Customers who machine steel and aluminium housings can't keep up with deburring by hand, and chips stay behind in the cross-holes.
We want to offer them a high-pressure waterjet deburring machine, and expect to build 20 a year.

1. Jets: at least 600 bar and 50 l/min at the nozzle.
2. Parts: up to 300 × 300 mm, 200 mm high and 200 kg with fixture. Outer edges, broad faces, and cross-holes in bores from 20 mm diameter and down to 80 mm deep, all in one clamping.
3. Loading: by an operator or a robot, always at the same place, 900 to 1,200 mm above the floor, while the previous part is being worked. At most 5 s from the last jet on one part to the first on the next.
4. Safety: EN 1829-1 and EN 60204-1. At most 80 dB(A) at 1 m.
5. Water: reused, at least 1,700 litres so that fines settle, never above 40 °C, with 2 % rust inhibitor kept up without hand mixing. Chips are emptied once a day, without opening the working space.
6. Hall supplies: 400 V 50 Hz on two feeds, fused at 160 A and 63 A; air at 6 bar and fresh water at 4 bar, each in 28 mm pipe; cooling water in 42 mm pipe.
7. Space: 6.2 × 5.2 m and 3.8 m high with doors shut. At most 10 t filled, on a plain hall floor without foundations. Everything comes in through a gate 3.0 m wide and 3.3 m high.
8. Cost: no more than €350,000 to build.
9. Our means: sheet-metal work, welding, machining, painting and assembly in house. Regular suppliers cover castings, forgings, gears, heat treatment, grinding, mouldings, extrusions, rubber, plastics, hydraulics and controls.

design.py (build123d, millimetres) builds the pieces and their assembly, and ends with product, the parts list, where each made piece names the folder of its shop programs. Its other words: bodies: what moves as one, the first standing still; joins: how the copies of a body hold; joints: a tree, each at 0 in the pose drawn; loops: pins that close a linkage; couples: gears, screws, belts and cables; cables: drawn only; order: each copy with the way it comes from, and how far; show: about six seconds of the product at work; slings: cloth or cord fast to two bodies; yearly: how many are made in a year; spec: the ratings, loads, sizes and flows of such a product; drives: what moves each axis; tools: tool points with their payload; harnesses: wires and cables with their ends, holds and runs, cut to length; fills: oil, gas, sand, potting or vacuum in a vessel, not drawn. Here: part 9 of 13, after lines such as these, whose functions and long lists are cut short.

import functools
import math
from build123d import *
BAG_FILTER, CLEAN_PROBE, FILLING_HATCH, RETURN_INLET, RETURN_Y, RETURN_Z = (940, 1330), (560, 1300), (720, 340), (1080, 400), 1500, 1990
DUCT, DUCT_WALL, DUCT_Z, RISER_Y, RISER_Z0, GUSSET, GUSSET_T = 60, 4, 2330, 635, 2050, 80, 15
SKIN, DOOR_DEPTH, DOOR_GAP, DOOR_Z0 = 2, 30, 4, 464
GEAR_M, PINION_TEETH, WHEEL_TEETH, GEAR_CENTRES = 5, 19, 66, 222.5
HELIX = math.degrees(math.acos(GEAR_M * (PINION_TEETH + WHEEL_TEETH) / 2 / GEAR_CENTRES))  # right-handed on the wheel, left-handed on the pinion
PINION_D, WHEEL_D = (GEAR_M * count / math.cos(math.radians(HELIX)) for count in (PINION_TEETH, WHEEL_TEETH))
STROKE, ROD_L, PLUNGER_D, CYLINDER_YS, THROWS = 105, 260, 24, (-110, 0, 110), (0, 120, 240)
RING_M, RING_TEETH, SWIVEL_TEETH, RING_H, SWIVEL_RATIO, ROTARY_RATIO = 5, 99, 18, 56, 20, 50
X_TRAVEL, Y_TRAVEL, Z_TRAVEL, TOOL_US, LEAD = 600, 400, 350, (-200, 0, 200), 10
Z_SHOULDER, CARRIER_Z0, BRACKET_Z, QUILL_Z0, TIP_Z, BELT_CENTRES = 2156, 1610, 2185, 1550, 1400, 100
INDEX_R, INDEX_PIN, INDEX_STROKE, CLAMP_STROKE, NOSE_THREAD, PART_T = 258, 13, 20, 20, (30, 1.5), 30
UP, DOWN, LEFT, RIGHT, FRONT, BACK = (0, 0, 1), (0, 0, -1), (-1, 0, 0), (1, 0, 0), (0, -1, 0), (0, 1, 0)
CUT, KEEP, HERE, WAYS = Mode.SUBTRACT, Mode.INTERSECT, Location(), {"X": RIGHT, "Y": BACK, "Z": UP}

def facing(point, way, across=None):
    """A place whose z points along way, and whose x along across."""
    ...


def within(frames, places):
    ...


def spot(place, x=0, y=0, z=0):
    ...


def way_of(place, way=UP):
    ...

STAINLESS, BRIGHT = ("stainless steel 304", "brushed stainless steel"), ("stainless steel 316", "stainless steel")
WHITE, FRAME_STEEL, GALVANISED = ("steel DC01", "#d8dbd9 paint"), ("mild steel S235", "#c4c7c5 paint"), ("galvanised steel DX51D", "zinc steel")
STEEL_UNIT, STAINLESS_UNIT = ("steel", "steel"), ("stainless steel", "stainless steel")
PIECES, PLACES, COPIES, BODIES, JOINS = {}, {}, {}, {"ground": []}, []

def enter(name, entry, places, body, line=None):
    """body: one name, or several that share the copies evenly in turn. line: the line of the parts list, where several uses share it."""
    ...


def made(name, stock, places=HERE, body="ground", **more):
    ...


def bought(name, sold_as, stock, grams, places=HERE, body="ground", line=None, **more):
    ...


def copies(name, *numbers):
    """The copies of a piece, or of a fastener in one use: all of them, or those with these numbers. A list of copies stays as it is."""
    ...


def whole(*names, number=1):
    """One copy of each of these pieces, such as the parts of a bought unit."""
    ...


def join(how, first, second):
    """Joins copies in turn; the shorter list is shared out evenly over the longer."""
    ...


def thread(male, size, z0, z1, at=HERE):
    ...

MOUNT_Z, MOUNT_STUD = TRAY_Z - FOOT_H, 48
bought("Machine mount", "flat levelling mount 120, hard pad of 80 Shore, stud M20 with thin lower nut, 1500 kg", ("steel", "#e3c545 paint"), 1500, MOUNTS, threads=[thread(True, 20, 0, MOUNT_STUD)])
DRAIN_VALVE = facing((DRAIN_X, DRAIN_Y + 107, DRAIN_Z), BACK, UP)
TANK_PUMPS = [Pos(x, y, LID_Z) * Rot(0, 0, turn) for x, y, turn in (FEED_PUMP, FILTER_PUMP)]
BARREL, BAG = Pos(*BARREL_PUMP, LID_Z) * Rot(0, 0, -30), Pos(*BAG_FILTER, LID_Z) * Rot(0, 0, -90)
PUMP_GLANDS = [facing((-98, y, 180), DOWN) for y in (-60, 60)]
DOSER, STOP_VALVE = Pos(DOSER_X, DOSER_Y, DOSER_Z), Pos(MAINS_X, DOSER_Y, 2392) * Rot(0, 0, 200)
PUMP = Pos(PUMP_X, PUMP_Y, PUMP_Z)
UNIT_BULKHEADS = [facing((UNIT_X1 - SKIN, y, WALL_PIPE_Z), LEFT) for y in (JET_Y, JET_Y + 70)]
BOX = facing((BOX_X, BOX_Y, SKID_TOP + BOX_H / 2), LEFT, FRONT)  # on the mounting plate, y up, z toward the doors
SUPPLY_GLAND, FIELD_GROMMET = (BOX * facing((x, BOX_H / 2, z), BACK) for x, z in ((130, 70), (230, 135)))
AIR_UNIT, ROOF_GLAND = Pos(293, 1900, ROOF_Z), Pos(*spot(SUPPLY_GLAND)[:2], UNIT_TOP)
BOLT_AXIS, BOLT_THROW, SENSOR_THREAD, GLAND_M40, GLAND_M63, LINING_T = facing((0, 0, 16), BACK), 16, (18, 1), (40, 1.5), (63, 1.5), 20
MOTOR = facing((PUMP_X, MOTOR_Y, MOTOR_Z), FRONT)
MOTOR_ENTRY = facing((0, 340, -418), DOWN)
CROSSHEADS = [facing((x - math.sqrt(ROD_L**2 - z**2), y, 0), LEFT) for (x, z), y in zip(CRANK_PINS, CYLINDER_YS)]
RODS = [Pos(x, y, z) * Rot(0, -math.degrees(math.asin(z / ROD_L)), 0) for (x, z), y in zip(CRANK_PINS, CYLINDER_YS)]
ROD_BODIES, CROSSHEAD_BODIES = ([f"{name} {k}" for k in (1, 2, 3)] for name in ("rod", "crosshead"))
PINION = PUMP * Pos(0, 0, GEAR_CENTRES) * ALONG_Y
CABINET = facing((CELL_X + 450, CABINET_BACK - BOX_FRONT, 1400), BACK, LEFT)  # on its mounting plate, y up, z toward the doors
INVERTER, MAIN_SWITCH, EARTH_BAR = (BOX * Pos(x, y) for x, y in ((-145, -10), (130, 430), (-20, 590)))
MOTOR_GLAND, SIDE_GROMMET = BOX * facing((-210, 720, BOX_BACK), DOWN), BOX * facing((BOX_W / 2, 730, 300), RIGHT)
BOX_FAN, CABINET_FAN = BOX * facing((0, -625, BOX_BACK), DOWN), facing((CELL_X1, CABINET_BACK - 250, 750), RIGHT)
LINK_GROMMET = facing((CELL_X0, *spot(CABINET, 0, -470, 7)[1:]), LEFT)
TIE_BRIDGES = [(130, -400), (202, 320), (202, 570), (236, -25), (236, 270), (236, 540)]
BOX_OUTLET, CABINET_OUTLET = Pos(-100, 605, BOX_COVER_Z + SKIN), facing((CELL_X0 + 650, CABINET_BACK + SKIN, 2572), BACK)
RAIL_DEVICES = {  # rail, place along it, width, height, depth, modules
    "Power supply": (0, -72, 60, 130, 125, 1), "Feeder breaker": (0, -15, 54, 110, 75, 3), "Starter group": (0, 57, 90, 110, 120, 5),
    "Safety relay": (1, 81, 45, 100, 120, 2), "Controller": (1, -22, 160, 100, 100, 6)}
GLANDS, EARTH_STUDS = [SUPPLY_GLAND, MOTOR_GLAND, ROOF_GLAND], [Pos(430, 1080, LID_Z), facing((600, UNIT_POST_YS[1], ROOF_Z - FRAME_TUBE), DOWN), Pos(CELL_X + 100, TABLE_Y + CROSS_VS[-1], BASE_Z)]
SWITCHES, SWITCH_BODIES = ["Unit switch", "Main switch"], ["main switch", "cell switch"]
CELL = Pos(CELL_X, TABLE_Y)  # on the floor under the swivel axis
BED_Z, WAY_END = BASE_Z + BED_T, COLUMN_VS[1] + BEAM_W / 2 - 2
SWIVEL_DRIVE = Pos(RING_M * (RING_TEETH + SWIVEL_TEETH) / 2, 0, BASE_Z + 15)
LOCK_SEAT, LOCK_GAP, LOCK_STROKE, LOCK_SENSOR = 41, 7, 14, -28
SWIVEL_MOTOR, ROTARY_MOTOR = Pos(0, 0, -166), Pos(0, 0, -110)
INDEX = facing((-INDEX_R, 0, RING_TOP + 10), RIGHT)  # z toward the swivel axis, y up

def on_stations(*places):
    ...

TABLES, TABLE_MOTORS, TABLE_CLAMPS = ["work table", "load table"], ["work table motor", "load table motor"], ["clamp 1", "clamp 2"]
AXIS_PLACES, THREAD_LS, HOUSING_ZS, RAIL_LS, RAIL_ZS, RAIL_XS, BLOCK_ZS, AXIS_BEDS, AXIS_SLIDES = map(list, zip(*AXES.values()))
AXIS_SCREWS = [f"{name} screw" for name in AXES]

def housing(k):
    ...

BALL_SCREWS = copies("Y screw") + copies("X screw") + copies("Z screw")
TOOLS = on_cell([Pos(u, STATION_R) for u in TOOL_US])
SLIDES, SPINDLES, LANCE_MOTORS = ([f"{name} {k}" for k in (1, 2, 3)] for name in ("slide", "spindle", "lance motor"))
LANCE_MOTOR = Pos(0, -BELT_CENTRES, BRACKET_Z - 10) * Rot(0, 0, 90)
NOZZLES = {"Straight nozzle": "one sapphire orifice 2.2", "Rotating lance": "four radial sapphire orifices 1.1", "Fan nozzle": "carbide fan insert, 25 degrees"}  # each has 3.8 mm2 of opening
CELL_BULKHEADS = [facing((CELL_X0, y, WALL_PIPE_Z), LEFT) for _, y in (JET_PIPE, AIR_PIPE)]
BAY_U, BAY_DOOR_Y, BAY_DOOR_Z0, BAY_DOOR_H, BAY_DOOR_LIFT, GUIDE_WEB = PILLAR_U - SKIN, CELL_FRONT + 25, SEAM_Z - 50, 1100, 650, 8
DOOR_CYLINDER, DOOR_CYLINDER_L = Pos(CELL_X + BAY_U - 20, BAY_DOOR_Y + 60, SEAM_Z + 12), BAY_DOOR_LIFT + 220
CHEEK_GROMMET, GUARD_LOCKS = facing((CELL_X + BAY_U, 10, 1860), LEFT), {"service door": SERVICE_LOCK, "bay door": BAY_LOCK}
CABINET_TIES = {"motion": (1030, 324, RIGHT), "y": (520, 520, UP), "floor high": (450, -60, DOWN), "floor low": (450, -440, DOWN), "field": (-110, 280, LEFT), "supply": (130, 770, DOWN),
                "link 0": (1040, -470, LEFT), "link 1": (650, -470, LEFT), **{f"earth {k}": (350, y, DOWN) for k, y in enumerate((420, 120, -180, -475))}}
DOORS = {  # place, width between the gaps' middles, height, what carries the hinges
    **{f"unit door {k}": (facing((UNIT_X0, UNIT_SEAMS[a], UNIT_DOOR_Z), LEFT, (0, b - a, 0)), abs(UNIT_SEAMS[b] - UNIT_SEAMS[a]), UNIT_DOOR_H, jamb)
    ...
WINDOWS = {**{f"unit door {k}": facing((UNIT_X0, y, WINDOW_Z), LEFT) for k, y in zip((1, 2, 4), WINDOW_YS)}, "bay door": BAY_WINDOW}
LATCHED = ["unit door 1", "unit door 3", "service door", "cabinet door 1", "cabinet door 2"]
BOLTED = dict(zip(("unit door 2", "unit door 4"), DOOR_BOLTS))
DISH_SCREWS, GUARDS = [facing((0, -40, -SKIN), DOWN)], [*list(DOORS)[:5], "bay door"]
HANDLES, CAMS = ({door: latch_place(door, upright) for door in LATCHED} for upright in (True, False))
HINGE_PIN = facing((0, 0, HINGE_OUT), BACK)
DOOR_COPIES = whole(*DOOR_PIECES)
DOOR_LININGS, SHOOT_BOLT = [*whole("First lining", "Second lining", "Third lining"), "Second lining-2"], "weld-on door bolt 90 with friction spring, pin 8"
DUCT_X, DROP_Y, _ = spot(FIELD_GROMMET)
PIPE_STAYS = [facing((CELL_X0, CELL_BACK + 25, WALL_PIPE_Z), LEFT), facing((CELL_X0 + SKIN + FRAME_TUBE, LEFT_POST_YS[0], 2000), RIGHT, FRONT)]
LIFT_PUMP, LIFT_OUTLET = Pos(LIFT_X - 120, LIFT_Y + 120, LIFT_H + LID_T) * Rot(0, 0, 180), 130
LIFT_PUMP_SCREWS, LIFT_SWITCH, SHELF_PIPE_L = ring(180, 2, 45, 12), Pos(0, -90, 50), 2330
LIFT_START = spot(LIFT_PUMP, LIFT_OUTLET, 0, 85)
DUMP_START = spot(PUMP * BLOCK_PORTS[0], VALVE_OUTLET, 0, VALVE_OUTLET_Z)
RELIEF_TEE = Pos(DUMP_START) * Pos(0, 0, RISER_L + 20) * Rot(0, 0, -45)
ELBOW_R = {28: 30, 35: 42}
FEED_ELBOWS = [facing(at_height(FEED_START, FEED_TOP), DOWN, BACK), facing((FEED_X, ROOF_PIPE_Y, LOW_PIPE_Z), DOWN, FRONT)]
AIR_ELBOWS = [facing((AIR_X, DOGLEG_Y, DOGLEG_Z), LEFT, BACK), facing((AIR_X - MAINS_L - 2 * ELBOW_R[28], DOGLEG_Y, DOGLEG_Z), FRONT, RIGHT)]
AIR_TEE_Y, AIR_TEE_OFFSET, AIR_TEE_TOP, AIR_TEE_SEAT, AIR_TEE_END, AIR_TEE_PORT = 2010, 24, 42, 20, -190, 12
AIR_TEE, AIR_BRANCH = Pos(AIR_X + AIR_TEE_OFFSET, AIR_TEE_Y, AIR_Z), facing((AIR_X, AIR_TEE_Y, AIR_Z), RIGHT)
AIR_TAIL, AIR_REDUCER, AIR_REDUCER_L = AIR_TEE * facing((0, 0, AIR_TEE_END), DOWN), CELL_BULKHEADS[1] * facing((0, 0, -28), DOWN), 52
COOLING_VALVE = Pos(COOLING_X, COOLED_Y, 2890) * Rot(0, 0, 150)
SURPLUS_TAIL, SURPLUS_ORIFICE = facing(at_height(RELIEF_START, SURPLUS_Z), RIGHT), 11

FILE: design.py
enter("Ring pipe", PIECES["Mains pipe"], within(AIR_ELBOWS, [Pos(0, 0, ELBOW_R[28])]) + [AIR_TEE * Pos(0, 0, AIR_TEE_SEAT)], "ground", "Mains pipe")
bought("Air reducer", "reducer, standpipe 22 to push-in 12, stainless, 16 bar", STAINLESS_UNIT, 95, AIR_REDUCER)
bought("Bulkhead fitting", "swaged-ferrule bulkhead fitting 22, M36 x 2, 1000 bar", STAINLESS_UNIT, 480, UNIT_BULKHEADS + CELL_BULKHEADS, threads=[thread(True, (36, 2), 0, -48)])
bought("Bulkhead nut", "lock nut M36 x 2, stainless", STAINLESS_UNIT, 50, within(UNIT_BULKHEADS + CELL_BULKHEADS, [facing((0, 0, -SKIN), DOWN)]), threads=[thread(False, (36, 2), 0, 8)])
made("Riser pipe", BRIGHT, [Pos(DUMP_START), *within(FEED_ELBOWS, [Pos(0, 0, ELBOW_R[35])])])  # on the dump valve, on the feed pump, and down into the unit
bought("Relief tee", "press tee 35 x 22 x 35, stainless", STAINLESS_UNIT, 150, RELIEF_TEE)
made("Pipe stay", FRAME_STEEL, PIPE_STAYS)
bought("Hose tail", "weld-on saddle branch for pipe 22, with hose socket 16", ("stainless steel 316", "stainless steel"), 110, SURPLUS_TAIL)
for pipe, ends in {"Dosed water pipe": ["Doser union-1"], "Drip pipe": ["Drip fitting-1"], "Cooling inlet pipe": ["Cooler-1", "Cooling valve-1"], "Cooling outlet pipe": ["Cooler-1", "Cooling coupling-1"],
                   "Cooled water pipe": ["Cooler-1"], "Filter pipe": ["Tank pump-2", "Bag filter-1"], "Feed pipe": copies("Feed elbow"), "Bypass pipe": ["Cooler-1"],
                   "Riser pipe-2": ["Tank pump-1", "Feed elbow-1"], "Riser pipe-3": ["Feed elbow-2"], "Air main": ["Air elbow-1"], "Mains pipe-2": copies("Air elbow"), "Mains pipe-3": ["Air elbow-2"],
                   "Air reducer": ["Bulkhead fitting-4"], "Riser pipe-1": ["Dump valve-1", "Relief tee-1"], "Relief pipe": ["Relief valve-1", "Relief tee-1"], "Return pipe": ["Lift pump-1"],
                   "Air pipe": copies("Bulkhead fitting", 2, 4), "Jet pipe": copies("Bulkhead fitting", 1, 3), "Cell jet pipe": ["Bulkhead fitting-3", "Manifold fitting-1"]}.items():
    join("crimp", pipe, ends)  # press fittings; the drip pipe, the jet pipes and those on the pump's valves have swaged ferrules under union nuts, and come apart again
for first, second in (("Shelf drain pipe", "Shelf"), ("Pipe stay", ["Cabinet shell-1", "Cladding post-2"]), ("Hose tail", "Relief pipe"), ("Air tee", ["Air main-1", "Mains pipe-4"])):
    join("weld", first, second)


# ======== Order of assembly: each helper gives a list of steps
def put(what, way=UP, travel=300):
    return [{"put": copies(what), "from": list(way), "travel": travel}]


def led(what, *moves, **more):
    return [{"put": copies(what), "path": [list(move) for move in moves], **more}]


def each(what, way=UP, travel=100):
    """Brings each copy along an axis of its own place."""
    ways = {}
    for copy in copies(what):
        name, number = copy.rsplit("-", 1)
        ways.setdefault(tuple(way_of(PLACES[name][int(number) - 1], way)), []).append(copy)
    return [step for side, alike in ways.items() for step in put(alike, side, travel)]


def fasten(*fasteners):
    """Screws and nuts, each along its axis."""
    steps = []
    for what in map(copies, fasteners):
        size = PIECES[what[0].rsplit("-", 1)[0]]["bought"]
        steps += each(what, UP, int(size.split("x")[1]) + 3 if "x" in size else 30)
    return steps


def stack(*pieces, way=UP, travel=300):
    return [step for what in pieces for step in put(what, way, travel)]


def aside(name, steps, *moves, **more):
    """A group that is built apart, and brought in by these moves, counted from its place outward."""
    return [{"group": name, "steps": [step for some in steps for step in some]}] + led([f"@{name}"], *moves, **more)


def share(name, k, of):
    """The k-th of so many equal shares of a piece's copies."""
    count = len(copies(name)) // of
    return copies(name)[k * count:(k + 1) * count]


def carried(name, body):
    return [copy for copy in copies(name) if copy in BODIES[body]]


def far(way, length, place=HERE):
    return [round(v * length, 3) for v in way_of(place, way)]


def fit_rails(k):
    letter, at = "YXZZZ"[k], (max(k - 2, 0), 3 if k > 1 else 1)
    return each(share(f"{letter} rail", *at), BACK) + each(share(f"{letter} rail screw", *at), UP, 60) + each(carried("Rail block", AXIS_SLIDES[k]), UP if k < 2 else DOWN, RAIL_LS[k])


def fit_screw(k):
    return aside(AXIS_SCREWS[k], [
        put([BALL_SCREWS[k], *share("Ball nut", k, 5)]), each(share("Nut housing", k, 5), UP, THREAD_LS[k] + 60), fasten(share("Ball nut screw", k, 5)),
        each(whole("Fixed support", "Fixed support inner", number=k + 1), DOWN), each(share("Free support", k, 5)), each(share("Axis coupling", k, 5), DOWN)],
        far(UP, 15, AXIS_PLACES[k]), far(BACK, 200, AXIS_PLACES[k])) + fasten(share("Support screw", k, 5))


def fit_motor(k):
    return each(whole("Axis motor", "Axis motor shaft", number=k + 1), DOWN) + fasten(share("Axis motor screw", k, 7))


def bolt_slide(k):
    return fasten(carried("Block screw", AXIS_SLIDES[k]), share("Housing screw", k, 5))


def fit_spindle(k):
    own = functools.partial(share, k=k, of=3)
    lower, upper = (whole("Spindle bearing inner", "Spindle bearing outer", number=2 * k + n) for n in (1, 2))
    return (fit_rails(k + 2) + put(own("Z motor plate")) + fasten(own("Z motor plate screw")) + fit_screw(k + 2) + put(own("Z slide"), FRONT) + bolt_slide(k + 2)
            + aside(SPINDLES[k], [
                put(own("Spindle bracket")), put(own("Quill"), DOWN), fasten(own("Quill screw")), aside(f"shaft {k + 1}", [put(own("Spindle shaft")), put(lower, UP, 700)], far(DOWN, 750)),
                put(upper), put(own("Quill seal"), DOWN), stack(own("Nozzle stem"), list(NOZZLES)[k], way=DOWN), put(whole("Lance motor", "Lance motor shaft", number=k + 1), DOWN), fasten(own("Lance motor screw")),
                stack(own("Spindle pulley"), own("Motor pulley")), [{"put": own("Lance belt"), "in_place": "wound"}],  # the endless belt goes on together with its pulleys
                put(own("Belt idler"))], far(UP, 1100))
            + fasten(own("Spindle bracket screw")) + put(own("Union stay"))
            + put(whole("Rotary union", "Rotary union rotor", number=k + 1)) + fit_motor(k + 2))


def fit_devices(n):
    """Earth bar and both rails with their devices, in the switch box (0) or the cabinet (1)."""
    own = functools.partial(share, k=n, of=2)
    names = ("Earth bar", "Earth bar screw", "DIN rail", "DIN rail screw", *RAIL_DEVICES)
    return [step for what in map(own, names) for step in each(what, UP, 450)]


def hang(door):
    k = list(DOORS).index(door)
    steps = [put(DOOR_COPIES[k]), *(each(whole("Hinge fixed leaf", "Hinge door leaf", number=2 * k + n)) for n in (1, 2))]
    latch, lift = [], []
    if door in BOLTED:
        steps += [put(whole("Door bolt case", "Door bolt", number=k // 2 + 1), UP, 40)]
        lift = [far(UP, BOLT_THROW)]
    if door in WINDOWS:
        n = list(WINDOWS).index(door) + 1
        steps += [each(f"Window gasket-{n}"), each(f"Window pane-{n}", DOWN)]
    if door in LATCHED:
        n = LATCHED.index(door) + 1
        steps += [each(whole("Handle dish", "Handle lever", number=n)), fasten(share("Handle screw", n - 1, len(LATCHED)))]
        across, _, rise = (round(v) for v in CABINET_OUTLET.position - CAMS[door].position)
        way = [far(FRONT, 60), (across, 0, rise), far(BACK, 300)] if "cabinet" in door else [far(DOWN, 20, CAMS[door]), far(RIGHT, 120, CAMS[door])]
        latch = [step for name in ("Latch cam", "Latch cam screw") for step in led(copies(name, n), *way)]  # the fitter has the door open for these
    if "unit" in door:
        steps += [each(DOOR_LININGS[k], DOWN)]
    if "service" in door:
        steps += [each("Hatch seal")]
    if "cabinet" in door:
        steps += [fasten(copies("Door earth screw", int(door[-1])))]
        lift = [far(RIGHT, 2, DOORS[door][0])]
    if door in GUARDS:
        steps += [each(f"Interlock magnet-{k + 1}")]
    return aside(door, steps, *lift, far(UP, 300, DOORS[door][0])) + latch


def halves(name, side, *clamps):
    """The half of these pipe clamps that lies on the profile (side 0) or on the pipe (side 1)."""
    return copies(f"{name} clamp half", *(2 * k - 1 + side for k in clamps))


CELL_STEPS = [
    stack(*copies("Floor tray")),
    aside("cell frame", [
        put("Base beam-1"), stack("Cross beam", "Base beam-2", way=RIGHT), put("Cell foot", DOWN),
        stack("Table bed", "Index stand", "Basin leg", "Column", "Column tie", "Way beam", "Screw beam", "Y rail pad", "Y screw pad", "Motor plate-1", "Cladding post", "Cladding rail", "Roof bar"),
        each("Pipe stay-2"), each("Latch keeper-1", LEFT), put(copies("Cable tray", 1, 2), FRONT, 1400), put("Cable tray-3", DOWN), put("Earth stud-3"), put("Cell mount", DOWN),
        put(whole("Swivel gearbox", "Swivel gearbox shaft", "Swivel gearbox hub"), DOWN),
        *(led(copies("Swivel gearbox screw", *screws), far(DOWN, 30), far(side, 50), far(DOWN, 300)) for screws, side in (((1, 4), RIGHT), ((2, 3), LEFT))),
        put(whole("Swivel motor", "Swivel motor shaft"), DOWN), fasten("Swivel motor screw"), stack("Swivel pinion", "Pinion washer"), fasten("Pinion screw")], far(UP, 300)),
    aside("chamber", [stack("Basin", "Well collar", "Basin floor", "Chamber shell", "Chamber roof", travel=400), each("Outfall stub")], far(FRONT, 1900)),
    each("Hatch collar"),
    aside("swivel column", [stack("Swivel flange-1", "Swivel column", "Swivel flange-2"), put(whole("Slewing inner ring", "Slewing outer ring"), DOWN), fasten("Slewing outer bolt")],
          far(UP, 500), far(FRONT, 1200)),
    led("Slewing inner bolt", far(UP, 620), far(FRONT, 1000)), led(whole("Index cylinder", "Index pin"), far(LEFT, 70), far(UP, 500), far(FRONT, 1000)),
    aside("swivel disc", [put("Swivel disc"), put("Table skirt", DOWN), put("Rotary gearbox O-ring"),
                          *(put(whole("Rotary gearbox", "Rotary gearbox flange", "Rotary gearbox hub", number=n)) for n in (1, 2)),
                          fasten("Rotary gearbox screw"), fit_motor(5), fit_motor(6)], far(UP, 300), far(FRONT, 1500)),
    led("Disc bolt", far(UP, 200), far(FRONT, 1000)), aside("partition", [put("Partition-1"), stack("Partition lip", "Partition-2", way=FRONT), fasten("Lip screw")], far(UP, 130), far(FRONT, 1000)),
    *(led(share("Partition screw", k, 2), far(UP, 60), far(side, 40), far(UP, 460), far(FRONT, 1000)) for k, side in enumerate((BACK, FRONT))),
    led("Face plate", far(UP, 470), far(FRONT, 1500)), fasten("Face plate screw"), put("Fixture rest"), *(put(whole("Swing clamp", "Swing clamp arm", number=n)) for n in (1, 2)),
    aside("chamber front", [put("Chamber front"), put("Chamber reveal", FRONT)], far(FRONT, 80), far(UP, 800)), put("Bay deck", FRONT, 1000),
    aside("manifold", [put("Manifold"), each("Manifold plug"), put("Manifold fitting-1")], far(UP, 900)), fasten("Manifold bolt"), stack(*copies("Jet valve")),
    put("Valve terminal"), fasten("Terminal screw"),
    put(halves("Small", 0, 6), UP, 60), led("Cell jet pipe", far(UP, 300), far(FRONT, 2100)), put(halves("Small", 1, 6), UP, 60), fasten(copies("Stay clamp screw")[4:]),
    led("Mist extractor", far(UP, 20), far(FRONT, 200), far(UP, 900)), fasten(*copies("Extractor screw")),
    fit_rails(0), fit_screw(0), fit_motor(0),
    aside("roof slide", [stack("Glide liner-1", "Roof slide", "Slide hanger", "Glide liner-2", "Slot strip"), each("Quill wiper")], far(FRONT, 1700)),
    aside("gantry", [put("Gantry beam"), stack("Gantry foot", "Gantry tail", way=DOWN), stack("X rail pad", "X screw pad", "Motor plate-2", way=FRONT), put("Cable tray-4", BACK),
                     put("Chain arm", LEFT), fit_rails(1), fit_screw(1)], far(UP, 40), far(FRONT, 200), far(UP, 600)),
    bolt_slide(0), fasten("Hanger screw"), fit_motor(1),
    led("Z carrier", far(UP, 29), far(FRONT, 1400)), bolt_slide(1), led("Slot strip screw", far(DOWN, 200), far(RIGHT, 1500)),
    *map(fit_spindle, range(3)), put("Roof bellows", FRONT, 400),
    put("Cable bridge"), fasten("Bridge screw"), put(whole("Chain anchor", "Energy chain"), FRONT, 1500), led(whole("Chain anchor", "Energy chain", number=2), far(RIGHT, 80), far(UP, 500)),
    led(copies("Chain screw", 1, 2), far(UP, 100), far(LEFT, 600)), led(copies("Chain screw", 5, 6), far(UP, 100), far(BACK, 900)), fasten(copies("Chain screw", 3, 4, 7, 8)),
    aside("cabinet", [stack("Cabinet shell", "Cabinet head"), put("Cabinet floor", DOWN), put("Cabinet plate", BACK, 700),
                      aside("cabinet back", [put("Cabinet back"), put("Cabinet mullion", FRONT), each("Door seal", DOWN), each(copies("Latch keeper", 2, 3), DOWN)], far(BACK, 300)),
                      put("Cabinet cap"), each("Pipe stay-1"), each(copies("Box grommet")[2:]), each("Supply gland"), each("Filter fan-2", UP, 200), led("Floor earth screw", far(UP, 150), far(BACK, 400)),
                      led("Servo drive", far(LEFT, 100), far(BACK, 450)), fasten("Servo drive screw"),
                      each(["Main switch-1", "Main switch handle-2"], UP, 450), each(share("Main switch screw", 1, 2), UP, 450), fit_devices(1)], far(UP, 25), far(BACK, 800)),
    fasten("Cabinet bolt"),
    aside("left pillar", [put("Left pillar front"), stack("Left pillar side", "Left pillar shoe", way=LEFT), put("Pillar cheek-1", RIGHT),  # each pillar is welded and coated before it is fitted out
                          each(copies("Bulkhead fitting", 3, 4)), each(copies("Bulkhead nut", 3, 4)), each("Air reducer"), put("Door guide-1", RIGHT), fasten(share("Door guide screw", 0, 2))],
          far(LEFT, 60), far(FRONT, 1000)),
    aside("right pillar", [put("Right pillar front"), put("Right pillar side", RIGHT), stack("Pillar cheek-2", "Door guide-2", way=LEFT), fasten(share("Door guide screw", 1, 2)),
                           each("Operator panel"), fasten("Operator panel screw"), each("Emergency stop-1"), each("Panel nut-4"),
                           stack("Cheek grommet", whole("Guard lock", "Guard lock bolt", number=2), whole("Door cylinder", "Door carriage"), way=LEFT),
                           fasten("Door cylinder screw", "Bay lock screw")], far(FRONT, 1000)),
    put("Front apron", FRONT), fasten("Pillar screw", "Front screw"),
    aside("bay door", [put("Bay door"), each("Window gasket-4"), each("Window pane-4", DOWN), each("Interlock magnet-6")], far(UP, 1600),
          aside={"Guard lock bolt-2": far(BACK, LOCK_STROKE)}), fasten("Carriage screw"),
    stack("Left panel", "Valve cover", way=LEFT), hang("service door"), put("Right panel", RIGHT), fasten("Side panel screw"),
    led(whole("Guard lock", "Guard lock bolt"), far(UP, 12), far(LEFT, 50), far(UP, 400)), fasten("Service lock screw"),
    led("Bay wall", far(FRONT, 220), far(UP, 1000)), led("Cell roof", far(UP, 50), far(FRONT, 50), far(UP, 500)), fasten("Cell roof screw"),
    led("Bay wall screw", far(FRONT, 120), far(UP, 1000))]


def with_ring(copy, o_ring, way, travel):
    """A spigot that gets its O-ring before it goes in."""
    name, number = copy.rsplit("-", 1)
    return aside(copy.lower(), [put(copy), [{"put": [o_ring], "in_place": "opened"}]], far(way, travel, PLACES[name][int(number) - 1]))


CARRIERS = [with_ring(*pair, UP, 150) for pair in zip(copies("Main carrier") + whole("Pinion carrier", "Drive carrier"), copies("Main carrier O-ring") + copies("Pinion carrier O-ring"))]
ROD_SETS = [copy for name in ("Crosshead", "Crosshead pin", "Connecting rod", "Small end bush") for copy in copies(name)] + copies("Bearing shell")[::2]
PUMP_STEPS = [
    put("Crankcase"), put("Rod seal", LEFT), *map(each, ("Oil breather", "Sight glass")),
    *(aside(CROSSHEAD_BODIES[k], [
        put(share("Crosshead", k, 3)), aside(ROD_BODIES[k], [put(share("Connecting rod", k, 3)), each(share("Small end bush", k, 3)), each(f"Bearing shell-{2 * k + 1}", RIGHT)], far(RIGHT, 300)),
        each(share("Crosshead pin", k, 3))], far(RIGHT, 800)) for k in range(3)),
    aside("crank", [stack("Crankshaft", "Wheel key"), put("Gear wheel", BACK), *(each(whole("Main bearing inner", "Main bearing outer", number=n)) for n in (1, 2))], far(RIGHT, 450),
          aside={copy: far(LEFT, 20) for body in (*ROD_BODIES[1:], *CROSSHEAD_BODIES[1:]) for copy in BODIES[body] if copy in ROD_SETS}),
    each(copies("Bearing shell")[1::2], LEFT, 300), each("Rod cap", RIGHT, 300), each("Rod bolt", UP, 53), *CARRIERS[:2], each("Oil nozzle"),
    [{**put("Pinion shaft", BACK, 600)[0], "lead": round(-math.pi * PINION_D / math.tan(math.radians(HELIX)), 1), "at": spot(PINION)}],
    *(each(whole("Pinion bearing inner", "Pinion bearing outer", number=n), UP, 200) for n in (1, 2)),
    *CARRIERS[2:], put("Shaft seal", BACK), fasten("Carrier screw"), put("Pinion key"), put("Pump coupling", BACK),
    stack("Crankcase gasket", "Crankcase cover", way=RIGHT), fasten("Crankcase cover screw"), put("Plunger", LEFT),
    *(aside(f"stuffing box {k + 1}", [put(share("Stuffing box", k, 3)), [{"put": share("Stuffing box seal", k, 3), "in_place": "opened"}],
                                      stack(share("Packing", k, 3), share("Gland nut", k, 3), way=RIGHT)], far(LEFT, 300)) for k in range(3)),
    aside("pump head", [put("Pump head"), put(share("Check valve", 0, 2), UP, 120), put(share("Check valve", 1, 2), DOWN, 120),
                        *(with_ring(*pair, UP, 100) for pair in zip(copies("Valve plug"), copies("Plug seal"))),
                        with_ring("Valve block-1", "Block O-ring-1", BACK, 100), fasten("Valve block bolt"), stack("Dump valve", "Relief valve", "Manifold fitting-2"), each("Pressure sensor")], far(LEFT, 300)),
    fasten("Head bolt"), put("Lantern cover"), fasten("Lantern screw")]

BOX_STEPS = [
    put("Box shell"), put("Box plate", UP, 1400), put("Box floor", DOWN), put("Box lid"), each("Box gasket"), each("Filter fan-1", UP, 200), each(copies("Cable gland", 1, 2)), each(copies("Gland lock nut", 1, 2)),
    each(copies("Box grommet", 1, 2)), fit_devices(0)]

UNIT_STEPS = [
    aside("unit frame", [put("Plinth"), put("Unit foot", DOWN), stack("Unit bearer", "Unit post", "Plinth sill", "Unit top rail", "Unit cross rail"), each("Earth stud-2"),
                         led("Unit near wall", far(UP, 25), far(FRONT, 300)), stack("Unit mullion", "Control strip", "Pilot lamp", "Start button", "Key switch", way=LEFT),
                         each(copies("Panel nut", 1, 2, 3)), put("Skid buffer"), each("Interlock"), each("Exhaust fan", UP, 200), each("Wall lining-1"), put("Cable rail", DOWN),
                         put(share("Machine mount", 1, 2), DOWN)], far(UP, 300)),
    aside("pump set", [
        put("Skid plate"), put("Skid beam", DOWN), put("Motor stool"), aside("pump", PUMP_STEPS, far(UP, 300)), fasten("Pump bolt"),
        put(whole("Main motor", "Main motor shaft"), BACK), fasten(*copies("Motor bolt")), put("Coupling guard", UP, 700), fasten("Coupling guard screw"),
        stack("Twin filter", "Oil unit", travel=900), fasten("Filter bolt", "Oil unit screw")], far(UP, 220), far(BACK, 2200)),
    *(led(share("Buffer nut", k, 2), far(UP, 40), out, far(UP, 600), out) for k, out in enumerate((far(LEFT, 215), far(RIGHT, 175)))), each("Pressure gauge"),
    aside("dump line", [stack("Riser pipe-1", "Relief tee"), put("Relief pipe", way_of(RELIEF_TEE, RIGHT), 60), each("Hose tail")], far(UP, 300), far(LEFT, 400)),
    aside("rear wall", [put("Unit rear wall"), each(copies("Wall lining", 2, 3))], far(UP, 21), far(RIGHT, 300)),
    aside("switch box", BOX_STEPS, far(UP, 1750)), led("Box screw", far(UP, 120), far(LEFT, 800)),
    aside("far wall", [put("Unit far wall"), each("Emergency stop-2"), each("Panel nut-5")], far(UP, 21), far(BACK, 300)), fasten("Unit wall screw"),
    led(whole("Unit switch", "Main switch handle"), far(FRONT, 120), far(LEFT, 313), far(BACK, 24), far(LEFT, 500)), each(share("Main switch screw", 0, 2), UP, 700),
    led("Inverter", far(DOWN, 10), far(FRONT, 20), far(LEFT, 800)), fasten("Inverter screw"),
    aside("unit roof", [stack("Unit roof", "Roof post", "Low post", "Cable gland-3"), stack("Gland lock nut-3", "Air unit", way=DOWN), fasten("Roof post screw", "Air unit screw")], far(UP, 300)),
    fasten("Unit roof screw")]

TANK_STEPS = [
    put(share("Machine mount", 0, 2)),
    aside("tray", [stack("Tray", "Tray sump"), put("Tray foot", DOWN), fasten("Guard bolt")], far(UP, 300)),
    *(led(copies("Mount nut", *nuts), far(UP, MOUNT_STUD - 2), far(side, 200)) for nuts, side in (((1, 2), LEFT), ((3, 4), RIGHT))),
    aside("tank", [
        put("Tank front shell"), put("Tank rear shell", BACK), put("Tank floor", DOWN), stack("Weir", copies("Tank tie", 5, 6), travel=1500),
        stack("Tank leg", copies("Tank tie", 1, 2), way=DOWN, travel=700),
        aside("deck", [put("Tank deck"), put(copies("Tank tie", 3, 4), DOWN), stack("Sensor socket-2", "Filling collar", "Lifting lug", "Pipe saddle", "Earth stud-1", "Deck post"), fasten("Deck post screw")], far(UP, 400)),
        *(each(name, FRONT) for name in ("Long rib", "End belt rib", "Side belt rib", "Short belt rib")),
        *map(each, ("Rib cap", "Cleanout flange", "Drain socket", "Sensor socket-1", "Guard stud")), stack("Post strip", "Doser bracket", way=FRONT)], far(UP, 2800)),
    each("Socket plug"), fasten("Cleanout stud"), each("Cleanout gasket"), each("Cleanout cover"), fasten("Cleanout nut"),
    each("Drain elbow"), each(whole("Drain valve", "Drain valve lever")), put("Drain guard", LEFT), fasten("Guard nut"),
    aside("duct", [put("Cable duct"), put("Duct riser", DOWN)], far(UP, 900)), fasten("Duct screw"),
    stack("Level sensor", "Tank pump", "Bag filter", whole("Barrel pump tube", "Barrel pump motor", "Barrel pump cowl"), travel=1250),
    *(led(screw, far(UP, 100), *[far(FRONT if k == 9 else RIGHT, 250), far(UP, 1000)] * (k in (3, 5, 8, 9))) for k, screw in enumerate(copies("Deck screw"))),  # four lie under motors
    put("Tank post", FRONT), fasten("Post screw"), put("Bleed valve", FRONT), fasten("Bleed valve screw"),
    stack("Filter pipe", "Dosed water pipe", "Drip pipe", "Drip fitting", halves("Middle", 0, 1)), stack("Doser union", "Doser", way=LEFT), fasten("Doser screw"),
    aside("crossbar", [put("Crossbar"), put("Slot nut-8", LEFT, 600), each("Profile cap-1"), put("Clamp spacer", FRONT), fasten("Spacer screw")], far(UP, 500)), fasten("Crossbar bolt"),
    aside("mains line", [stack("Doser elbow", "Fill valve", "Mains nipple-1", "Sampling tee", "Mains nipple-2", whole("Stop valve", "Stop valve lever"), "Mains pipe"),
                         put(halves("Middle", 0, 2), BACK, 60)], far(LEFT, 300)),
    each(halves("Middle", 1, 1, 2), UP, 50), fasten("Mains clamp screw", copies("Clamp screw")[14:])]

PIPING_STEPS = [
    aside("low bar", [put("Low bar-1"), put("Slot nut-7", RIGHT, 500), put("Slot nut-6", LEFT)], far(UP, 300)),
    put(halves("Large", 0, 1, 2)), aside("feed line", [put("Feed pipe"), each("Feed elbow", LEFT), each(copies("Riser pipe", 2, 3))], far(UP, 300)),
    stack("Bypass pipe", halves("Large", 1, 1, 2)), fasten(copies("Clamp screw")[10:14], copies("Post head screw")[6:]),
    aside("cooler", [put("Cooler plate"), stack("Hood spacer", "Hood stay", "Cooler", way=FRONT), fasten("Cooler screw")], far(FRONT, 60), far(UP, 600)),
    fasten("Cooler plate bolt"), put("Cooler hood", FRONT), fasten("Hood screw", "Hood side screw"),
    stack("Cooled water pipe", "Cooling inlet pipe", "Cooling outlet pipe", way=BACK, travel=60), stack("Cooling coupling", whole("Cooling valve", "Cooling valve lever")),
    aside("bridge", [put("Bridge rail-1"), put("Bridge rung", RIGHT), put(copies("Slot nut", 4, 5), RIGHT), put("Bridge rail-2", RIGHT), fasten("Rung screw"), each("Profile cap-2")], far(UP, 300)),
    put("Low bar-2"), fasten(copies("Post head screw")[:6]), each("Gusset", RIGHT), fasten("Gusset screw"),
    put(halves("Middle", 0, 3, 4)),
    aside("air main", [put("Air main"), put("Air tee", RIGHT), put("Mains pipe-4"), each("Air elbow-1", LEFT), each("Mains pipe-2"), each("Air elbow-2", LEFT), each("Mains pipe-3")], far(UP, 800)),
    put(halves("Middle", 1, 3, 4)),
    stack("Lift tank", "Lift lid", "Lift pump", "Chip basket", travel=400), fasten("Lift pump screw"), put("Return pipe", UP, 100),
    aside("wall rack", [put("Wall profile"), each("Wall arm"), each("Long wall arm"), fasten("Wall arm screw"), put(copies("Slot nut", 1, 2, 3), LEFT), each(copies("Profile cap", 3, 4, 5, 6))], far(LEFT, 300)),
    fasten("Wall profile screw"), each("Outfall union"),
    aside("outfall", [put("Outfall pipe"), each("Outfall clip", BACK, 900), each("Outfall elbow", FRONT)], far(LEFT, 300)), fasten("Outfall clip screw"),
    each(halves("Small", 0, 3), DOWN), led("Shelf drain pipe", far(UP, 30), far(LEFT, 150)), put("Shelf", FRONT), fasten("Shelf bolt"), put("Shelf top"),
    *(led(name, far(LEFT, 22), far(UP, 300)) for name in ("Air pipe", "Jet pipe")),
    put(copies("Bulkhead nut", 1, 2)), led(copies("Bulkhead fitting", 1, 2), far(LEFT, 100), far(UP, 480), far(LEFT, 1400)),
    led(halves("Small", 0, 1, 2), far(BACK, 60), far(DOWN, 60)), led(halves("Small", 0, 4, 5), far(FRONT, 60), far(DOWN, 60)), each(halves("Small", 1, 1, 2, 3, 4, 5)),
    fasten(copies("Clamp screw")[:10], copies("Stay clamp screw")[:4]),
    aside("spill pan", [put("Spill pan"), put("Spill foot", DOWN), put("Spill rim")], far(FRONT, 1200)), stack("Grating", "Canister", "Filling lid")]

CLOSING_STEPS = [  # the unit, the tank and the link to the cell are wired before these
    fasten("Earth nut"), aside("box cover", [put("Box cover"), each("Outlet filter-1")], far(LEFT, 60), far(UP, 50), far(LEFT, 400)), fasten("Box cover screw"),
    *(hang(door) for door in DOORS if door != "service door"), each("Outlet filter-2")]

ORDER = [step for steps in CELL_STEPS + UNIT_STEPS + TANK_STEPS + PIPING_STEPS + CLOSING_STEPS for step in steps]


# ======== Joints, gearing and drives: a joint has the name of the body that it moves
JOINTS, COUPLES, DRIVES = [], [], []


def joint(kind, moves, on, place, way=UP, **more):
    JOINTS.append({"name": moves, "type": kind, "on": on, "moves": moves, "at": spot(place), "axis": way_of(place, way), **more})


def couple(follows, driver, between, **more):
    COUPLES.append({"follows": follows, "drive": driver, "between": between, **more})


def drive(name, motor, number, rated, peak, speed, brake=False, output=None):
    DRIVES.append({"joint": name, "by": whole(motor, output or f"{motor} shaft", number=number), "rated": rated, "peak": peak, "speed": speed, "brake": brake})


# Pump: 482 N m at 1485 rpm through 66 / 19 gives 427 strokes a minute, and 61 l/min swept
joint("hinge", "crank", "ground", PUMP, BACK)
joint("hinge", "pinion", "ground", PINION)
couple("pinion", "crank", ["Pinion shaft-1", "Gear wheel-1"], ratio=-WHEEL_TEETH / PINION_TEETH)
drive("crank", "Main motor", 1, 1630, 3600, 2560)
for rod, crosshead, big, small in zip(ROD_BODIES, CROSSHEAD_BODIES, RODS, CROSSHEADS):
    joint("hinge", rod, "crank", PUMP * big, BACK)
    middle = small.position.X + ROD_L
    joint("slide", crosshead, "ground", PUMP * small, range=[round(middle + s * STROKE / 2, 2) for s in (-1, 1)])
LOOPS = [{"between": [rod, crosshead], "at": spot(PUMP * small), "axis": list(BACK)} for rod, crosshead, small in zip(ROD_BODIES, CROSSHEAD_BODIES, CROSSHEADS)]

# Swivel: 7.16 N m at 2000 rpm through 20 and 99 / 18. Rotary tables: 2.39 N m at 3000 rpm through 50. The table swings with the tools up and the gantry back
joint("hinge", "swivel", "ground", CELL * Pos(0, 0, BED_Z + RING_H / 2), range=[0, 180], after={"index pin": INDEX_STROKE, "gantry": -Y_TRAVEL / 2})
joint("hinge", "swivel pinion", "ground", CELL * SWIVEL_DRIVE)
joint("hinge", "swivel motor", "ground", CELL * SWIVEL_DRIVE * SWIVEL_MOTOR)
couple("swivel pinion", "swivel", ["Swivel pinion-1", "Slewing outer ring-1"], ratio=-RING_TEETH / SWIVEL_TEETH)
couple("swivel motor", "swivel pinion", ["Swivel gearbox hub-1", "Swivel gearbox shaft-1"], ratio=SWIVEL_RATIO, unit=True)
drive("swivel", "Swivel motor", 1, 740, 2200, 109)
for k, (table, motor, place) in enumerate(zip(TABLES, TABLE_MOTORS, on_stations()), 1):
    joint("hinge", table, "swivel", place)
    joint("hinge", motor, "swivel", place * ROTARY_MOTOR)
    couple(motor, table, whole("Rotary gearbox hub", "Rotary gearbox flange", number=k), ratio=ROTARY_RATIO, unit=True)
    drive(table, "Axis motor", 5 + k, 112, 335, 360, True)

# Air at 6 bar: 690 N draw the index pin against its spring of 100 N; 1180 N lift a clamp against 600 N, on a lead of four strokes
joint("slide", "index pin", "ground", CELL * INDEX, DOWN, range=[0, INDEX_STROKE])
drive("index pin", "Index cylinder", 1, 590, 590, 200, output="Index pin")
for k, (clamp, table, place) in enumerate(zip(TABLE_CLAMPS, TABLES, PLACES["Swing clamp"]), 1):
    joint("screw", clamp, table, place, pitch=4 * CLAMP_STROKE, range=[0, 90])
    drive(clamp, "Swing clamp", k, 5, 5, 300, output="Swing clamp arm")

# 295 N lift the bay door; it sinks by its own 95 N through a throttle, so that its edge can't crush
joint("slide", "bay door", "ground", DOOR_CYLINDER * Pos(0, 0, 110), range=[0, BAY_DOOR_LIFT], after={"bay door lock": LOCK_STROKE})
drive("bay door", "Door cylinder", 1, 295, 295, 500, output="Door carriage")
for k, (door, place) in enumerate(GUARD_LOCKS.items(), 1):
    joint("slide", f"{door} lock", "ground", place * Pos(0, 0, -30), DOWN, range=[0, LOCK_STROKE])
    drive(f"{door} lock", "Guard lock", k, 10, 10, 140, output="Guard lock bolt")
# Linear axes: 2.39 N m at 3000 rpm on a lead of 10. The tools reach below the clamp, to work on a part's sides; the CNC's protected zone keeps them off the fixture
AXIS_RANGES = [[-Y_TRAVEL / 2, Y_TRAVEL / 2], [-X_TRAVEL / 2, X_TRAVEL / 2]] + [[0, Z_TRAVEL]] * 3
for k, (slide, screw, bed, place) in enumerate(zip(AXIS_SLIDES, AXIS_SCREWS, AXIS_BEDS, AXIS_PLACES)):
    joint("slide", slide, bed, housing(k)[0], range=AXIS_RANGES[k])
    joint("hinge", screw, bed, place)
    couple(screw, slide, [BALL_SCREWS[k], f"Ball nut-{k + 1}"], ratio=-360 / LEAD, unit=True)
    drive(slide, "Axis motor", k + 1, 1350, 4050, 500, True)

# Jet spindles: 1.27 N m through a belt of 1 to 1, held to the rotary union's 2000 rpm
for k, (spindle, motor, slide, tool) in enumerate(zip(SPINDLES, LANCE_MOTORS, SLIDES, TOOLS), 1):
    joint("hinge", spindle, slide, tool * Pos(0, 0, BRACKET_Z))
    joint("hinge", motor, slide, tool * LANCE_MOTOR)
    couple(motor, spindle, whole("Motor pulley", "Spindle pulley", number=k), belt=f"Lance belt-{k}")
    drive(spindle, "Lance motor", k, 1.2, 3.7, 12000)

# By hand
joint("hinge", "drain lever", "ground", DRAIN_VALVE, RIGHT, range=[0, 90], holds_by=["Drain valve-1", "Drain valve lever-1"])
joint("hinge", "stop lever", "ground", STOP_VALVE, RIGHT, range=[0, 90], holds_by=["Stop valve-1", "Stop valve lever-1"])
joint("hinge", "cooling lever", "ground", COOLING_VALVE, RIGHT, range=[0, 90], holds_by=whole("Cooling valve", "Cooling valve lever"))
for body, name, handle, place in zip(SWITCH_BODIES, SWITCHES, copies("Main switch handle"), PLACES["Main switch handle"]):
    joint("hinge", body, "ground", place, range=[0, 90], holds_by=[*whole(name), handle])
OPENS_FIRST, SWINGS = {"unit door 2": "unit door 1", "unit door 4": "unit door 3"}, {"unit door 2": 162, "unit door 3": 165, "unit door 4": 200}
for door, (place, *_) in DOORS.items():
    first = OPENS_FIRST.get(door, door)
    drawn = {f"{door} bolt": BOLT_THROW} if door in BOLTED else {f"{door} lock": LOCK_STROKE} if door in GUARD_LOCKS else {}
    joint("hinge", door, "ground", place * HINGE_PIN, DOWN, range=[0, SWINGS.get(door, 170)], holds_by="hand", after={f"{first} handle": 90, **drawn})
    if door in BOLTED:
        joint("slide", f"{door} bolt", door, BOLTED[door] * BOLT_AXIS, range=[0, BOLT_THROW], holds_by=whole("Door bolt case", "Door bolt", number=list(BOLTED).index(door) + 1))
    if door in HANDLES:
        joint("hinge", f"{door} handle", door, HANDLES[door], range=[0, 90], holds_by="hand")


# ======== Wiring and hoses
HARNESSES, LINE_SIZES = [], {"PU hose 6x4": 6, "hose 12x8": 12, "PVC hose 24x16": 24, "hose 14x8": 14, "4x70 screened": 38}
POWER_CORES, SIGNAL_CORES = ("brown", "black", "grey", "green-yellow", "white", "red", "blue", "violet"), ("brown", "white", "blue", "black", "grey", "pink")

FREE_LENGTHS = {  # from each end or hold to the next, in the order of the runs
    "Supply": [49, 96, 67, 260, 285],
    "Inverter feed": [694],
    "Inverter earth": [290],
    "Motor cable": [495, 1380],
    "Box tap": [185],
    "Box feeder": [37, 130, 145],
    "Box control": [54, 120, 115, 175],
    "Cabinet tap": [185],
    "Cabinet feeder": [37, 130, 145],
    "Cabinet control": [54, 120, 115, 175],
    "Inverter control": [260, 225, 220, 215, 370, 425],
    "Tank": [165, 160, 165, 170, 485, 475, 480, 500, 500, 260, 250, 350, 460, 3294, 775, 375, 635, 450, 500, 710, 545, 1005, 280, 320, 240, 330, 330, 320, 205, 320, 265, 310, 310, 310,
             470, 1500, 405, 595, 655],
    "Unit": [275, 250, 195, 270, 230, 190, 305, 340, 185, 210, 185, 185, 175, 111, 195, 325, 280, 465, 215, 250, 210, 190, 200, 375, 720, 565, 440, 235, 355, 240, 300, 235, 310, 310,
             275, 270, 405, 495, 605, 175, 165, 170, 375, 1025, 455, 275, 380, 260, 415, 425],
    "Air hose": [680],
    "Fill pilot": [475, 340, 340, 320, 980, 410],
    "Vent hose": [150],
    "Doser hoses": [845, 985, 1575, 178, 178],
    "Cell supply": [100, 775, 50, 225, 255],
    "Cell earth": [560, 305, 305, 300, 660],
    "Door earth 1": [470],
    "Door earth 2": [470],
    "Drive feed": [250, 485, 635],
    "Drive control": [300, 260, 345, 265],
    "Cabinet fan": [1015],
    "Cell field": [365, 470, 850, 895, 805, 260, 250, 615, 285, 210, 205, 350, 230, 725, 265, 630, 530, 640, 295, 395, 395, 230, 830, 930],
    "Cell air": [425, 340, 330, 385, 445, 385, 1135],
    "Jet pilots": [140, 135, 140, 315, 260, 250, 315],
    "Jet hose 1": [1060, 480, 1115],
    "Jet hose 2": [1105, 480, 1115],
    "Jet hose 3": [1170, 480, 1115],
    "Y axis": [640, 615, 430, 560, 695],
    "Tables": [510, 540, 575, 395, 1010, 260, 200, 195, 345, 220, 490, 1460, 585, 585, 605, 605, 215, 215, 215, 245, 370, 395, 395, 875, 520, 380, 345],
    "Gantry": [480, 515, 450, 470, 425, 460, 410, 730, 260, 200, 195, 260, 200, 195, 1040, 235, 1040, 130, 125, 1629, 555, 365, 375, 365, 230, 760, 385, 230, 760, 365, 230, 760]}


def glued_mount(copy, at, along):
    """A cable tie on a self-adhesive base."""
    return breakout(at, along, by="glue", on=copy)


def wire_end(copy, by, place, **more):
    """The wires leave along the place's z, and stand in a row along its x."""
    return {"on": copies(copy)[0], "by": by, "at": spot(place), "out": way_of(place), "row": way_of(place, RIGHT), **more}

def terminals(device, side, along, z, pitch=5, n=0):
    """On top of (side 1) or under (side -1) a device on a rail, in the switch box (0) or the cabinet (1)."""
    return wire_end(copies(device)[n], "ferrule", PLACES[device][n] * facing((along, side * RAIL_DEVICES[device][3] / 2, z), (0, side, 0)), pitch=pitch)


def earth_terminal(k, n=0):
    return wire_end(copies("Earth bar")[n], "screw", PLACES["Earth bar"][n] * Pos(60 - 24 * k, 0, 26))


def switch_terminals(side, z, n=0):
    return wire_end(SWITCHES[n], "screw", PLACES[SWITCHES[n]][0] * facing((0, side * 80.5, z), (0, side, 0)), pitch=35)


def breakout(at, along, **held):
    return {"at": list(at), "along": list(along), **held}


def tie(copy, at, along):
    return breakout(at, along, tie=copies(copy)[0])


def in_box(x, y, z):
    return spot(BOX, x, y, z)


def in_cabinet(x, y, z):
    return spot(CABINET, x, y, z)


def in_cell(u, v, z):
    return spot(CELL, u, v, z)


def plate_tie(key, r):
    x, y, along = CABINET_TIES[key]
    return tie("Cabinet plate", in_cabinet(x, y, r), along)


def harness(name, ends, holds, runs, links, after="Filling lid"):
    """A link: from, to, a cable or the size of single wires, amps, nets. An end's pins count up as its nets are first named."""
    pins, wires, cables, lengths = {key: {} for key in ends}, [], [], iter(FREE_LENGTHS[name])
    runs = [run if isinstance(run, dict) else {"via": run} for run in runs]
    for run in runs:
        run["via"][:-1] = [step for stop in run["via"][:-1] for step in ((stop, next(lengths)) if isinstance(stop, str) else [stop])]
    for first, last, kind, amps, nets in links:
        cores = [[net, *(pins[key].setdefault(net, str(len(pins[key]) + 1)) for key in (first, last))] for net in nets.split()]
        if kind.endswith("mm2"):
            wires += [[net, f"{first}.{a}", f"{last}.{b}", f"{kind} {'green-yellow' if net == 'PE' else 'black' if 'L' in net else 'blue'}", amps * (net != "PE")] for net, a, b in cores]
        else:
            colours = POWER_CORES if "PE" in nets.split() else SIGNAL_CORES
            cores = [[*core, colour + " 1.5 mm2" * (k > 3 and kind[0] == "4"), 0 if core[0] == "PE" else 0.5 if k > 3 else amps] for k, (core, colour) in enumerate(zip(cores, colours))]
            cables.append({"kind": kind, "from": first, "to": last, **{"d": d for size, d in LINE_SIZES.items() if size in kind}, **({"cores": cores} if cores else {})})
    HARNESSES.append({"name": name, "after": copies(after)[0], "ends": ends, "holds": holds, "runs": runs, "wires": wires, "cables": cables})


cell_terminals = functools.partial(terminals, n=1)
harness("Supply",
        {"hall": {"by": "open", "at": spot(SUPPLY_GLAND, z=170), "out": list(DOWN)}, "jacket": {"by": "strip", **breakout(spot(SUPPLY_GLAND, z=-40), DOWN)},
         "switch": switch_terminals(1, 62), "earth": earth_terminal(0)},
        {"roof": breakout(spot(ROOF_GLAND, z=25), DOWN, by="Cable gland-3"), "gland": breakout(spot(SUPPLY_GLAND, z=25), DOWN, by="Cable gland-1")},
        [["hall", "roof", "gland", "jacket"], {"via": ["jacket", "switch"], "cover": "sleeve"}, ["jacket", in_box(95, 680, 115), in_box(45, 600, 100), "earth"]],
        [("hall", "jacket", "4x95 cable", 142, "L1 L2 L3 PE"), ("jacket", "switch", "95 mm2", 142, "L1 L2 L3"), ("jacket", "earth", "95 mm2", 0, "PE")])
harness("Inverter feed",
        {"switch": switch_terminals(-1, 62), "inverter": wire_end("Inverter", "screw", INVERTER * facing((75, 400, 260), BACK), pitch=30)}, {},
        [{"via": ["switch", in_box(130, 240, 70), in_box(40, 240, 200), in_box(40, 500, 260), in_box(-70, 500, 260), "inverter"], "dressed": True}],
        [("switch", "inverter", "70 mm2", 133, "1L1 1L2 1L3")])
harness("Inverter earth", {"earth": earth_terminal(5), "inverter": wire_end("Inverter", "screw", INVERTER * facing((65, 400, 150), BACK))}, {},
        [["earth", in_box(-80, 550, 130), "inverter"]], [("earth", "inverter", "35 mm2", 0, "PE")])
harness("Motor cable",
        {"inverter": wire_end("Inverter", "screw", INVERTER * facing((-65, 400, 230), BACK), pitch=20), "motor": wire_end("Main motor", "screw", MOTOR * MOTOR_ENTRY, pitch=10)},
        {"gland": breakout(spot(MOTOR_GLAND, z=25), RIGHT, by="Cable gland-2")},
        [["inverter", in_box(-210, 650, 160), "gland", [850, 3740, 1830], [950, 3700, 1520], [960, 3500, 1230], "motor"]],
        [("inverter", "motor", "4x70 screened cable", 133, "U V W PE PTC1 PTC2")])
for n, (board, frame) in enumerate((("Box", BOX), ("Cabinet", CABINET))):
    row, on_plate, wired = functools.partial(terminals, n=n), functools.partial(spot, frame), share("DIN rail screw", n, 2)
    harness(f"{board} tap", {"switch": switch_terminals(-1, 22, n), "breaker": row("Feeder breaker", 1, 0, 25, 18)}, {}, [["switch", "breaker"]], [("switch", "breaker", "16 mm2", 11.5, "1L1 1L2 1L3")],
            wired if n else share("Main switch screw", 0, 2))
    harness(f"{board} feeder", {"breaker": row("Feeder breaker", -1, 0, 25, 18), "supply": row("Power supply", -1, 0, 54, 8), "starters": row("Starter group", -1, 0, 54, 8)},
            {"fork": breakout(on_plate(143, 15, 30), DOWN)},
            [["breaker", "fork", on_plate(115, -20, 40), "supply"], ["fork", on_plate(180, -20, 40), "starters"]],
            [("breaker", "supply", "2.5 mm2", 1, "2L1 2L2 2L3"), ("breaker", "starters", "2.5 mm2", 10.5, "2L1 2L2 2L3"), ("supply", "starters", "2.5 mm2", 0, "PE")], wired)
    harness(f"{board} control",
            {"supply": row("Power supply", -1, 0, 98), "starters": row("Starter group", -1, -15, 96), "relay": row("Safety relay", 1, 0, 98), "controller": row("Controller", 1, 15, 78)},
            {"fork": breakout(on_plate(151, -45, 92), UP)},
            [["controller", "fork", "supply"], ["fork", "starters"], ["fork", on_plate(180, -15, 115), on_plate(228, -35, 105), "relay"]],
            [("supply", "controller", "1.5 mm2", 9.5, "+24V 0V"), ("supply", "relay", "0.75 mm2", 0.5, "+24VS 0V"), ("controller", "starters", "0.5 mm2", 0.1, "RUN1 RUN2 RUN3 RUN4 RUN5 0V"),
             ("controller", "relay", "0.5 mm2", 0.1, "RESET SAFE"), ("relay", "starters", "0.5 mm2", 0.2, "ENABLE")], wired)
harness("Inverter control",
        {"relay": terminals("Safety relay", -1, -11, 78, 4), "controller": terminals("Controller", -1, -35, 78), "fan output": terminals("Controller", -1, -12, 78),
         "torque off": wire_end("Inverter", "ferrule", INVERTER * facing((110, -400, 200), FRONT), pitch=5), "inverter": wire_end("Inverter", "ferrule", INVERTER * facing((110, -400, 250), FRONT), pitch=5),
         "fan": wire_end("Filter fan-1", "spring", BOX_FAN * facing((125, -125, -40), DOWN), pitch=5)},
        {"tie": tie("Box plate", in_box(*TIE_BRIDGES[0], 6.5), DOWN)},
        [["relay", in_box(180, -310, 80), "tie"], ["controller", "tie"], ["fan output", "tie", in_box(135, -465, 70), in_box(132, -495, 85), "fan"],
         ["tie", in_box(70, -470, 110), in_box(0, -495, 190), "torque off"], ["tie", in_box(85, -470, 140), in_box(5, -500, 240), "inverter"]],
        [("relay", "torque off", "4x0.34 screened cable", 0.1, "STO1 STO1R STO2 STO2R"), ("controller", "inverter", "4x0.34 screened cable", 0.02, "START SPEED 0V READY"),
         ("fan output", "fan", "2x0.75 cable", 2.5, "FAN1 0V")])

PUMP_ENDS = {"feed pump": ("Tank pump-1", TANK_PUMPS[0] * PUMP_GLANDS[0]), "filter pump": ("Tank pump-2", TANK_PUMPS[1] * PUMP_GLANDS[1]),
             "barrel pump": ("Barrel pump motor", BARREL * facing((90, -15, 512), DOWN)), "lift pump": ("Lift pump", LIFT_PUMP * Pos(-105, 0, 225))}
OVER_RETURN, LIFT_RISER = RETURN_Z + 25, (LIFT_START[0] + 25, LIFT_START[1])
RETURN_TIES = [*(((RETURN_INLET[0], y, OVER_RETURN), BACK) for y in (800, 1070, 1380)), *(((x, RETURN_Y, OVER_RETURN), RIGHT) for x in (1250, 1570, 1890, 2200)),
               *(((LIFT_START[0], y, OVER_RETURN), BACK) for y in (1630, 1940)), *(((*LIFT_RISER, z), DOWN) for z in (1850, 1550, 1250, 950))]
harness("Tank",
        {**{key: wire_end(copy, "screw", place, pitch=3) for key, (copy, place) in PUMP_ENDS.items()}, **{f"starter {k}": terminals("Starter group", 1, 18 * (k - 3), 40, 4) for k in (1, 2, 3, 4)},
         "input": terminals("Controller", 1, 65, 60), "level": wire_end("Level sensor", "M12 4", PLACES["Level sensor"][0] * facing((30, -40, 51), FRONT)),
         "clean input": terminals("Controller", 1, 42, 60), "clean level": wire_end("Level sensor-2", "M12 4", PLACES["Level sensor"][1] * facing((30, -40, 51), FRONT)),
         "float input": terminals("Controller", 1, 42, 38), "floats": wire_end("Lift pump", "M12 4", LIFT_PUMP * LIFT_SWITCH),
         "starter earth": earth_terminal(1), "earth": earth_terminal(2), "tank": wire_end("Earth stud-1", "ring M6", EARTH_STUDS[0] * facing((0, 0, 4), FRONT, UP)),
         "relay": terminals("Safety relay", 1, 10, 60, 4), "bus": terminals("Controller", 1, 65, 38), "cell relay": cell_terminals("Safety relay", -1, 11, 52, 4), "cell bus": cell_terminals("Controller", -1, 65, 50)},
        {"low tie": tie("Box plate", in_box(*TIE_BRIDGES[1], 13), UP), "high tie": tie("Box plate", in_box(*TIE_BRIDGES[2], 13), UP), "lid": breakout(spot(FIELD_GROMMET, z=-40), UP),
         "riser": breakout((DUCT_X, RISER_Y, RISER_Z0 - 20), DOWN),
         **{f"pipe {k}": tie("Return pipe", *where) for k, where in enumerate(RETURN_TIES)}, **{key: plate_tie(key, 5.5) for key in ("link 0", "link 1")}},
        [*([f"starter {k}", "low tie"] for k in (1, 2, 3, 4)), *([key, in_box(x, -20, z), in_box(x + 30, 60, z - 10), in_box(x + 25, 200, z - 15), "low tie"]
                                                                 for key, x, z in (("input", 250, 60), ("relay", 260, 60), ("bus", 250, 44), ("clean input", 248, 68), ("float input", 248, 52))),
         {"via": ["low tie", "high tie", "lid"], "cover": "ties"}, ["starter earth", in_box(30, 640, 60), in_box(170, 670, 25), "high tie"],
         ["earth", in_box(0, 600, 150), in_box(160, 650, 170), "lid"],
         {"via": ["lid", [DUCT_X, DROP_Y, DUCT_Z], [DUCT_X, RISER_Y, DUCT_Z], "riser"], "in": "Cable duct-1", "dressed": True},
         ["riser", [385, 740, 1905], [350, 980, 1885], [200, 1020, 1895], "feed pump"], ["riser", [395, 520, 1905], "filter pump"],
         ["riser", [370, 720, 1950], [340, 850, 2080], "barrel pump"], ["riser", [330, 660, 1925], [160, 760, 1920], "level"], ["riser", [425, 750, 1930], [430, 950, 1875], "tank"],
         ["riser", [450, 740, 1915], [550, 950, 1868], [590, 1120, 1890], "clean level"], ["pipe 12", [2380, 2110, 830], [2450, 2170, 720], "floats"],
         ["riser", [440, 690, 1910], [600, 700, 1868], [950, 680, 1868], [1030, 680, 1980], [1062, 730, 2016], *(f"pipe {k}" for k in range(9))],
         ["pipe 8", [LIFT_RISER[0] + 2, LIFT_RISER[1] - 30, RETURN_Z], *(f"pipe {k}" for k in range(9, len(RETURN_TIES))), [2410, 2070, 820], [2530, 2070, 770], "lift pump"],
         {"via": ["pipe 12", [2420, 2130, 830], [2560, 2330, 830], [2800, 2430, 920], spot(LINK_GROMMET), "link 0", "link 1"], "cover": "spiral"},
         ["link 1", in_cabinet(470, -460, 55), in_cabinet(290, -380, 52), "cell relay"], ["link 1", in_cabinet(470, -470, 55), in_cabinet(250, -400, 50), "cell bus"]],
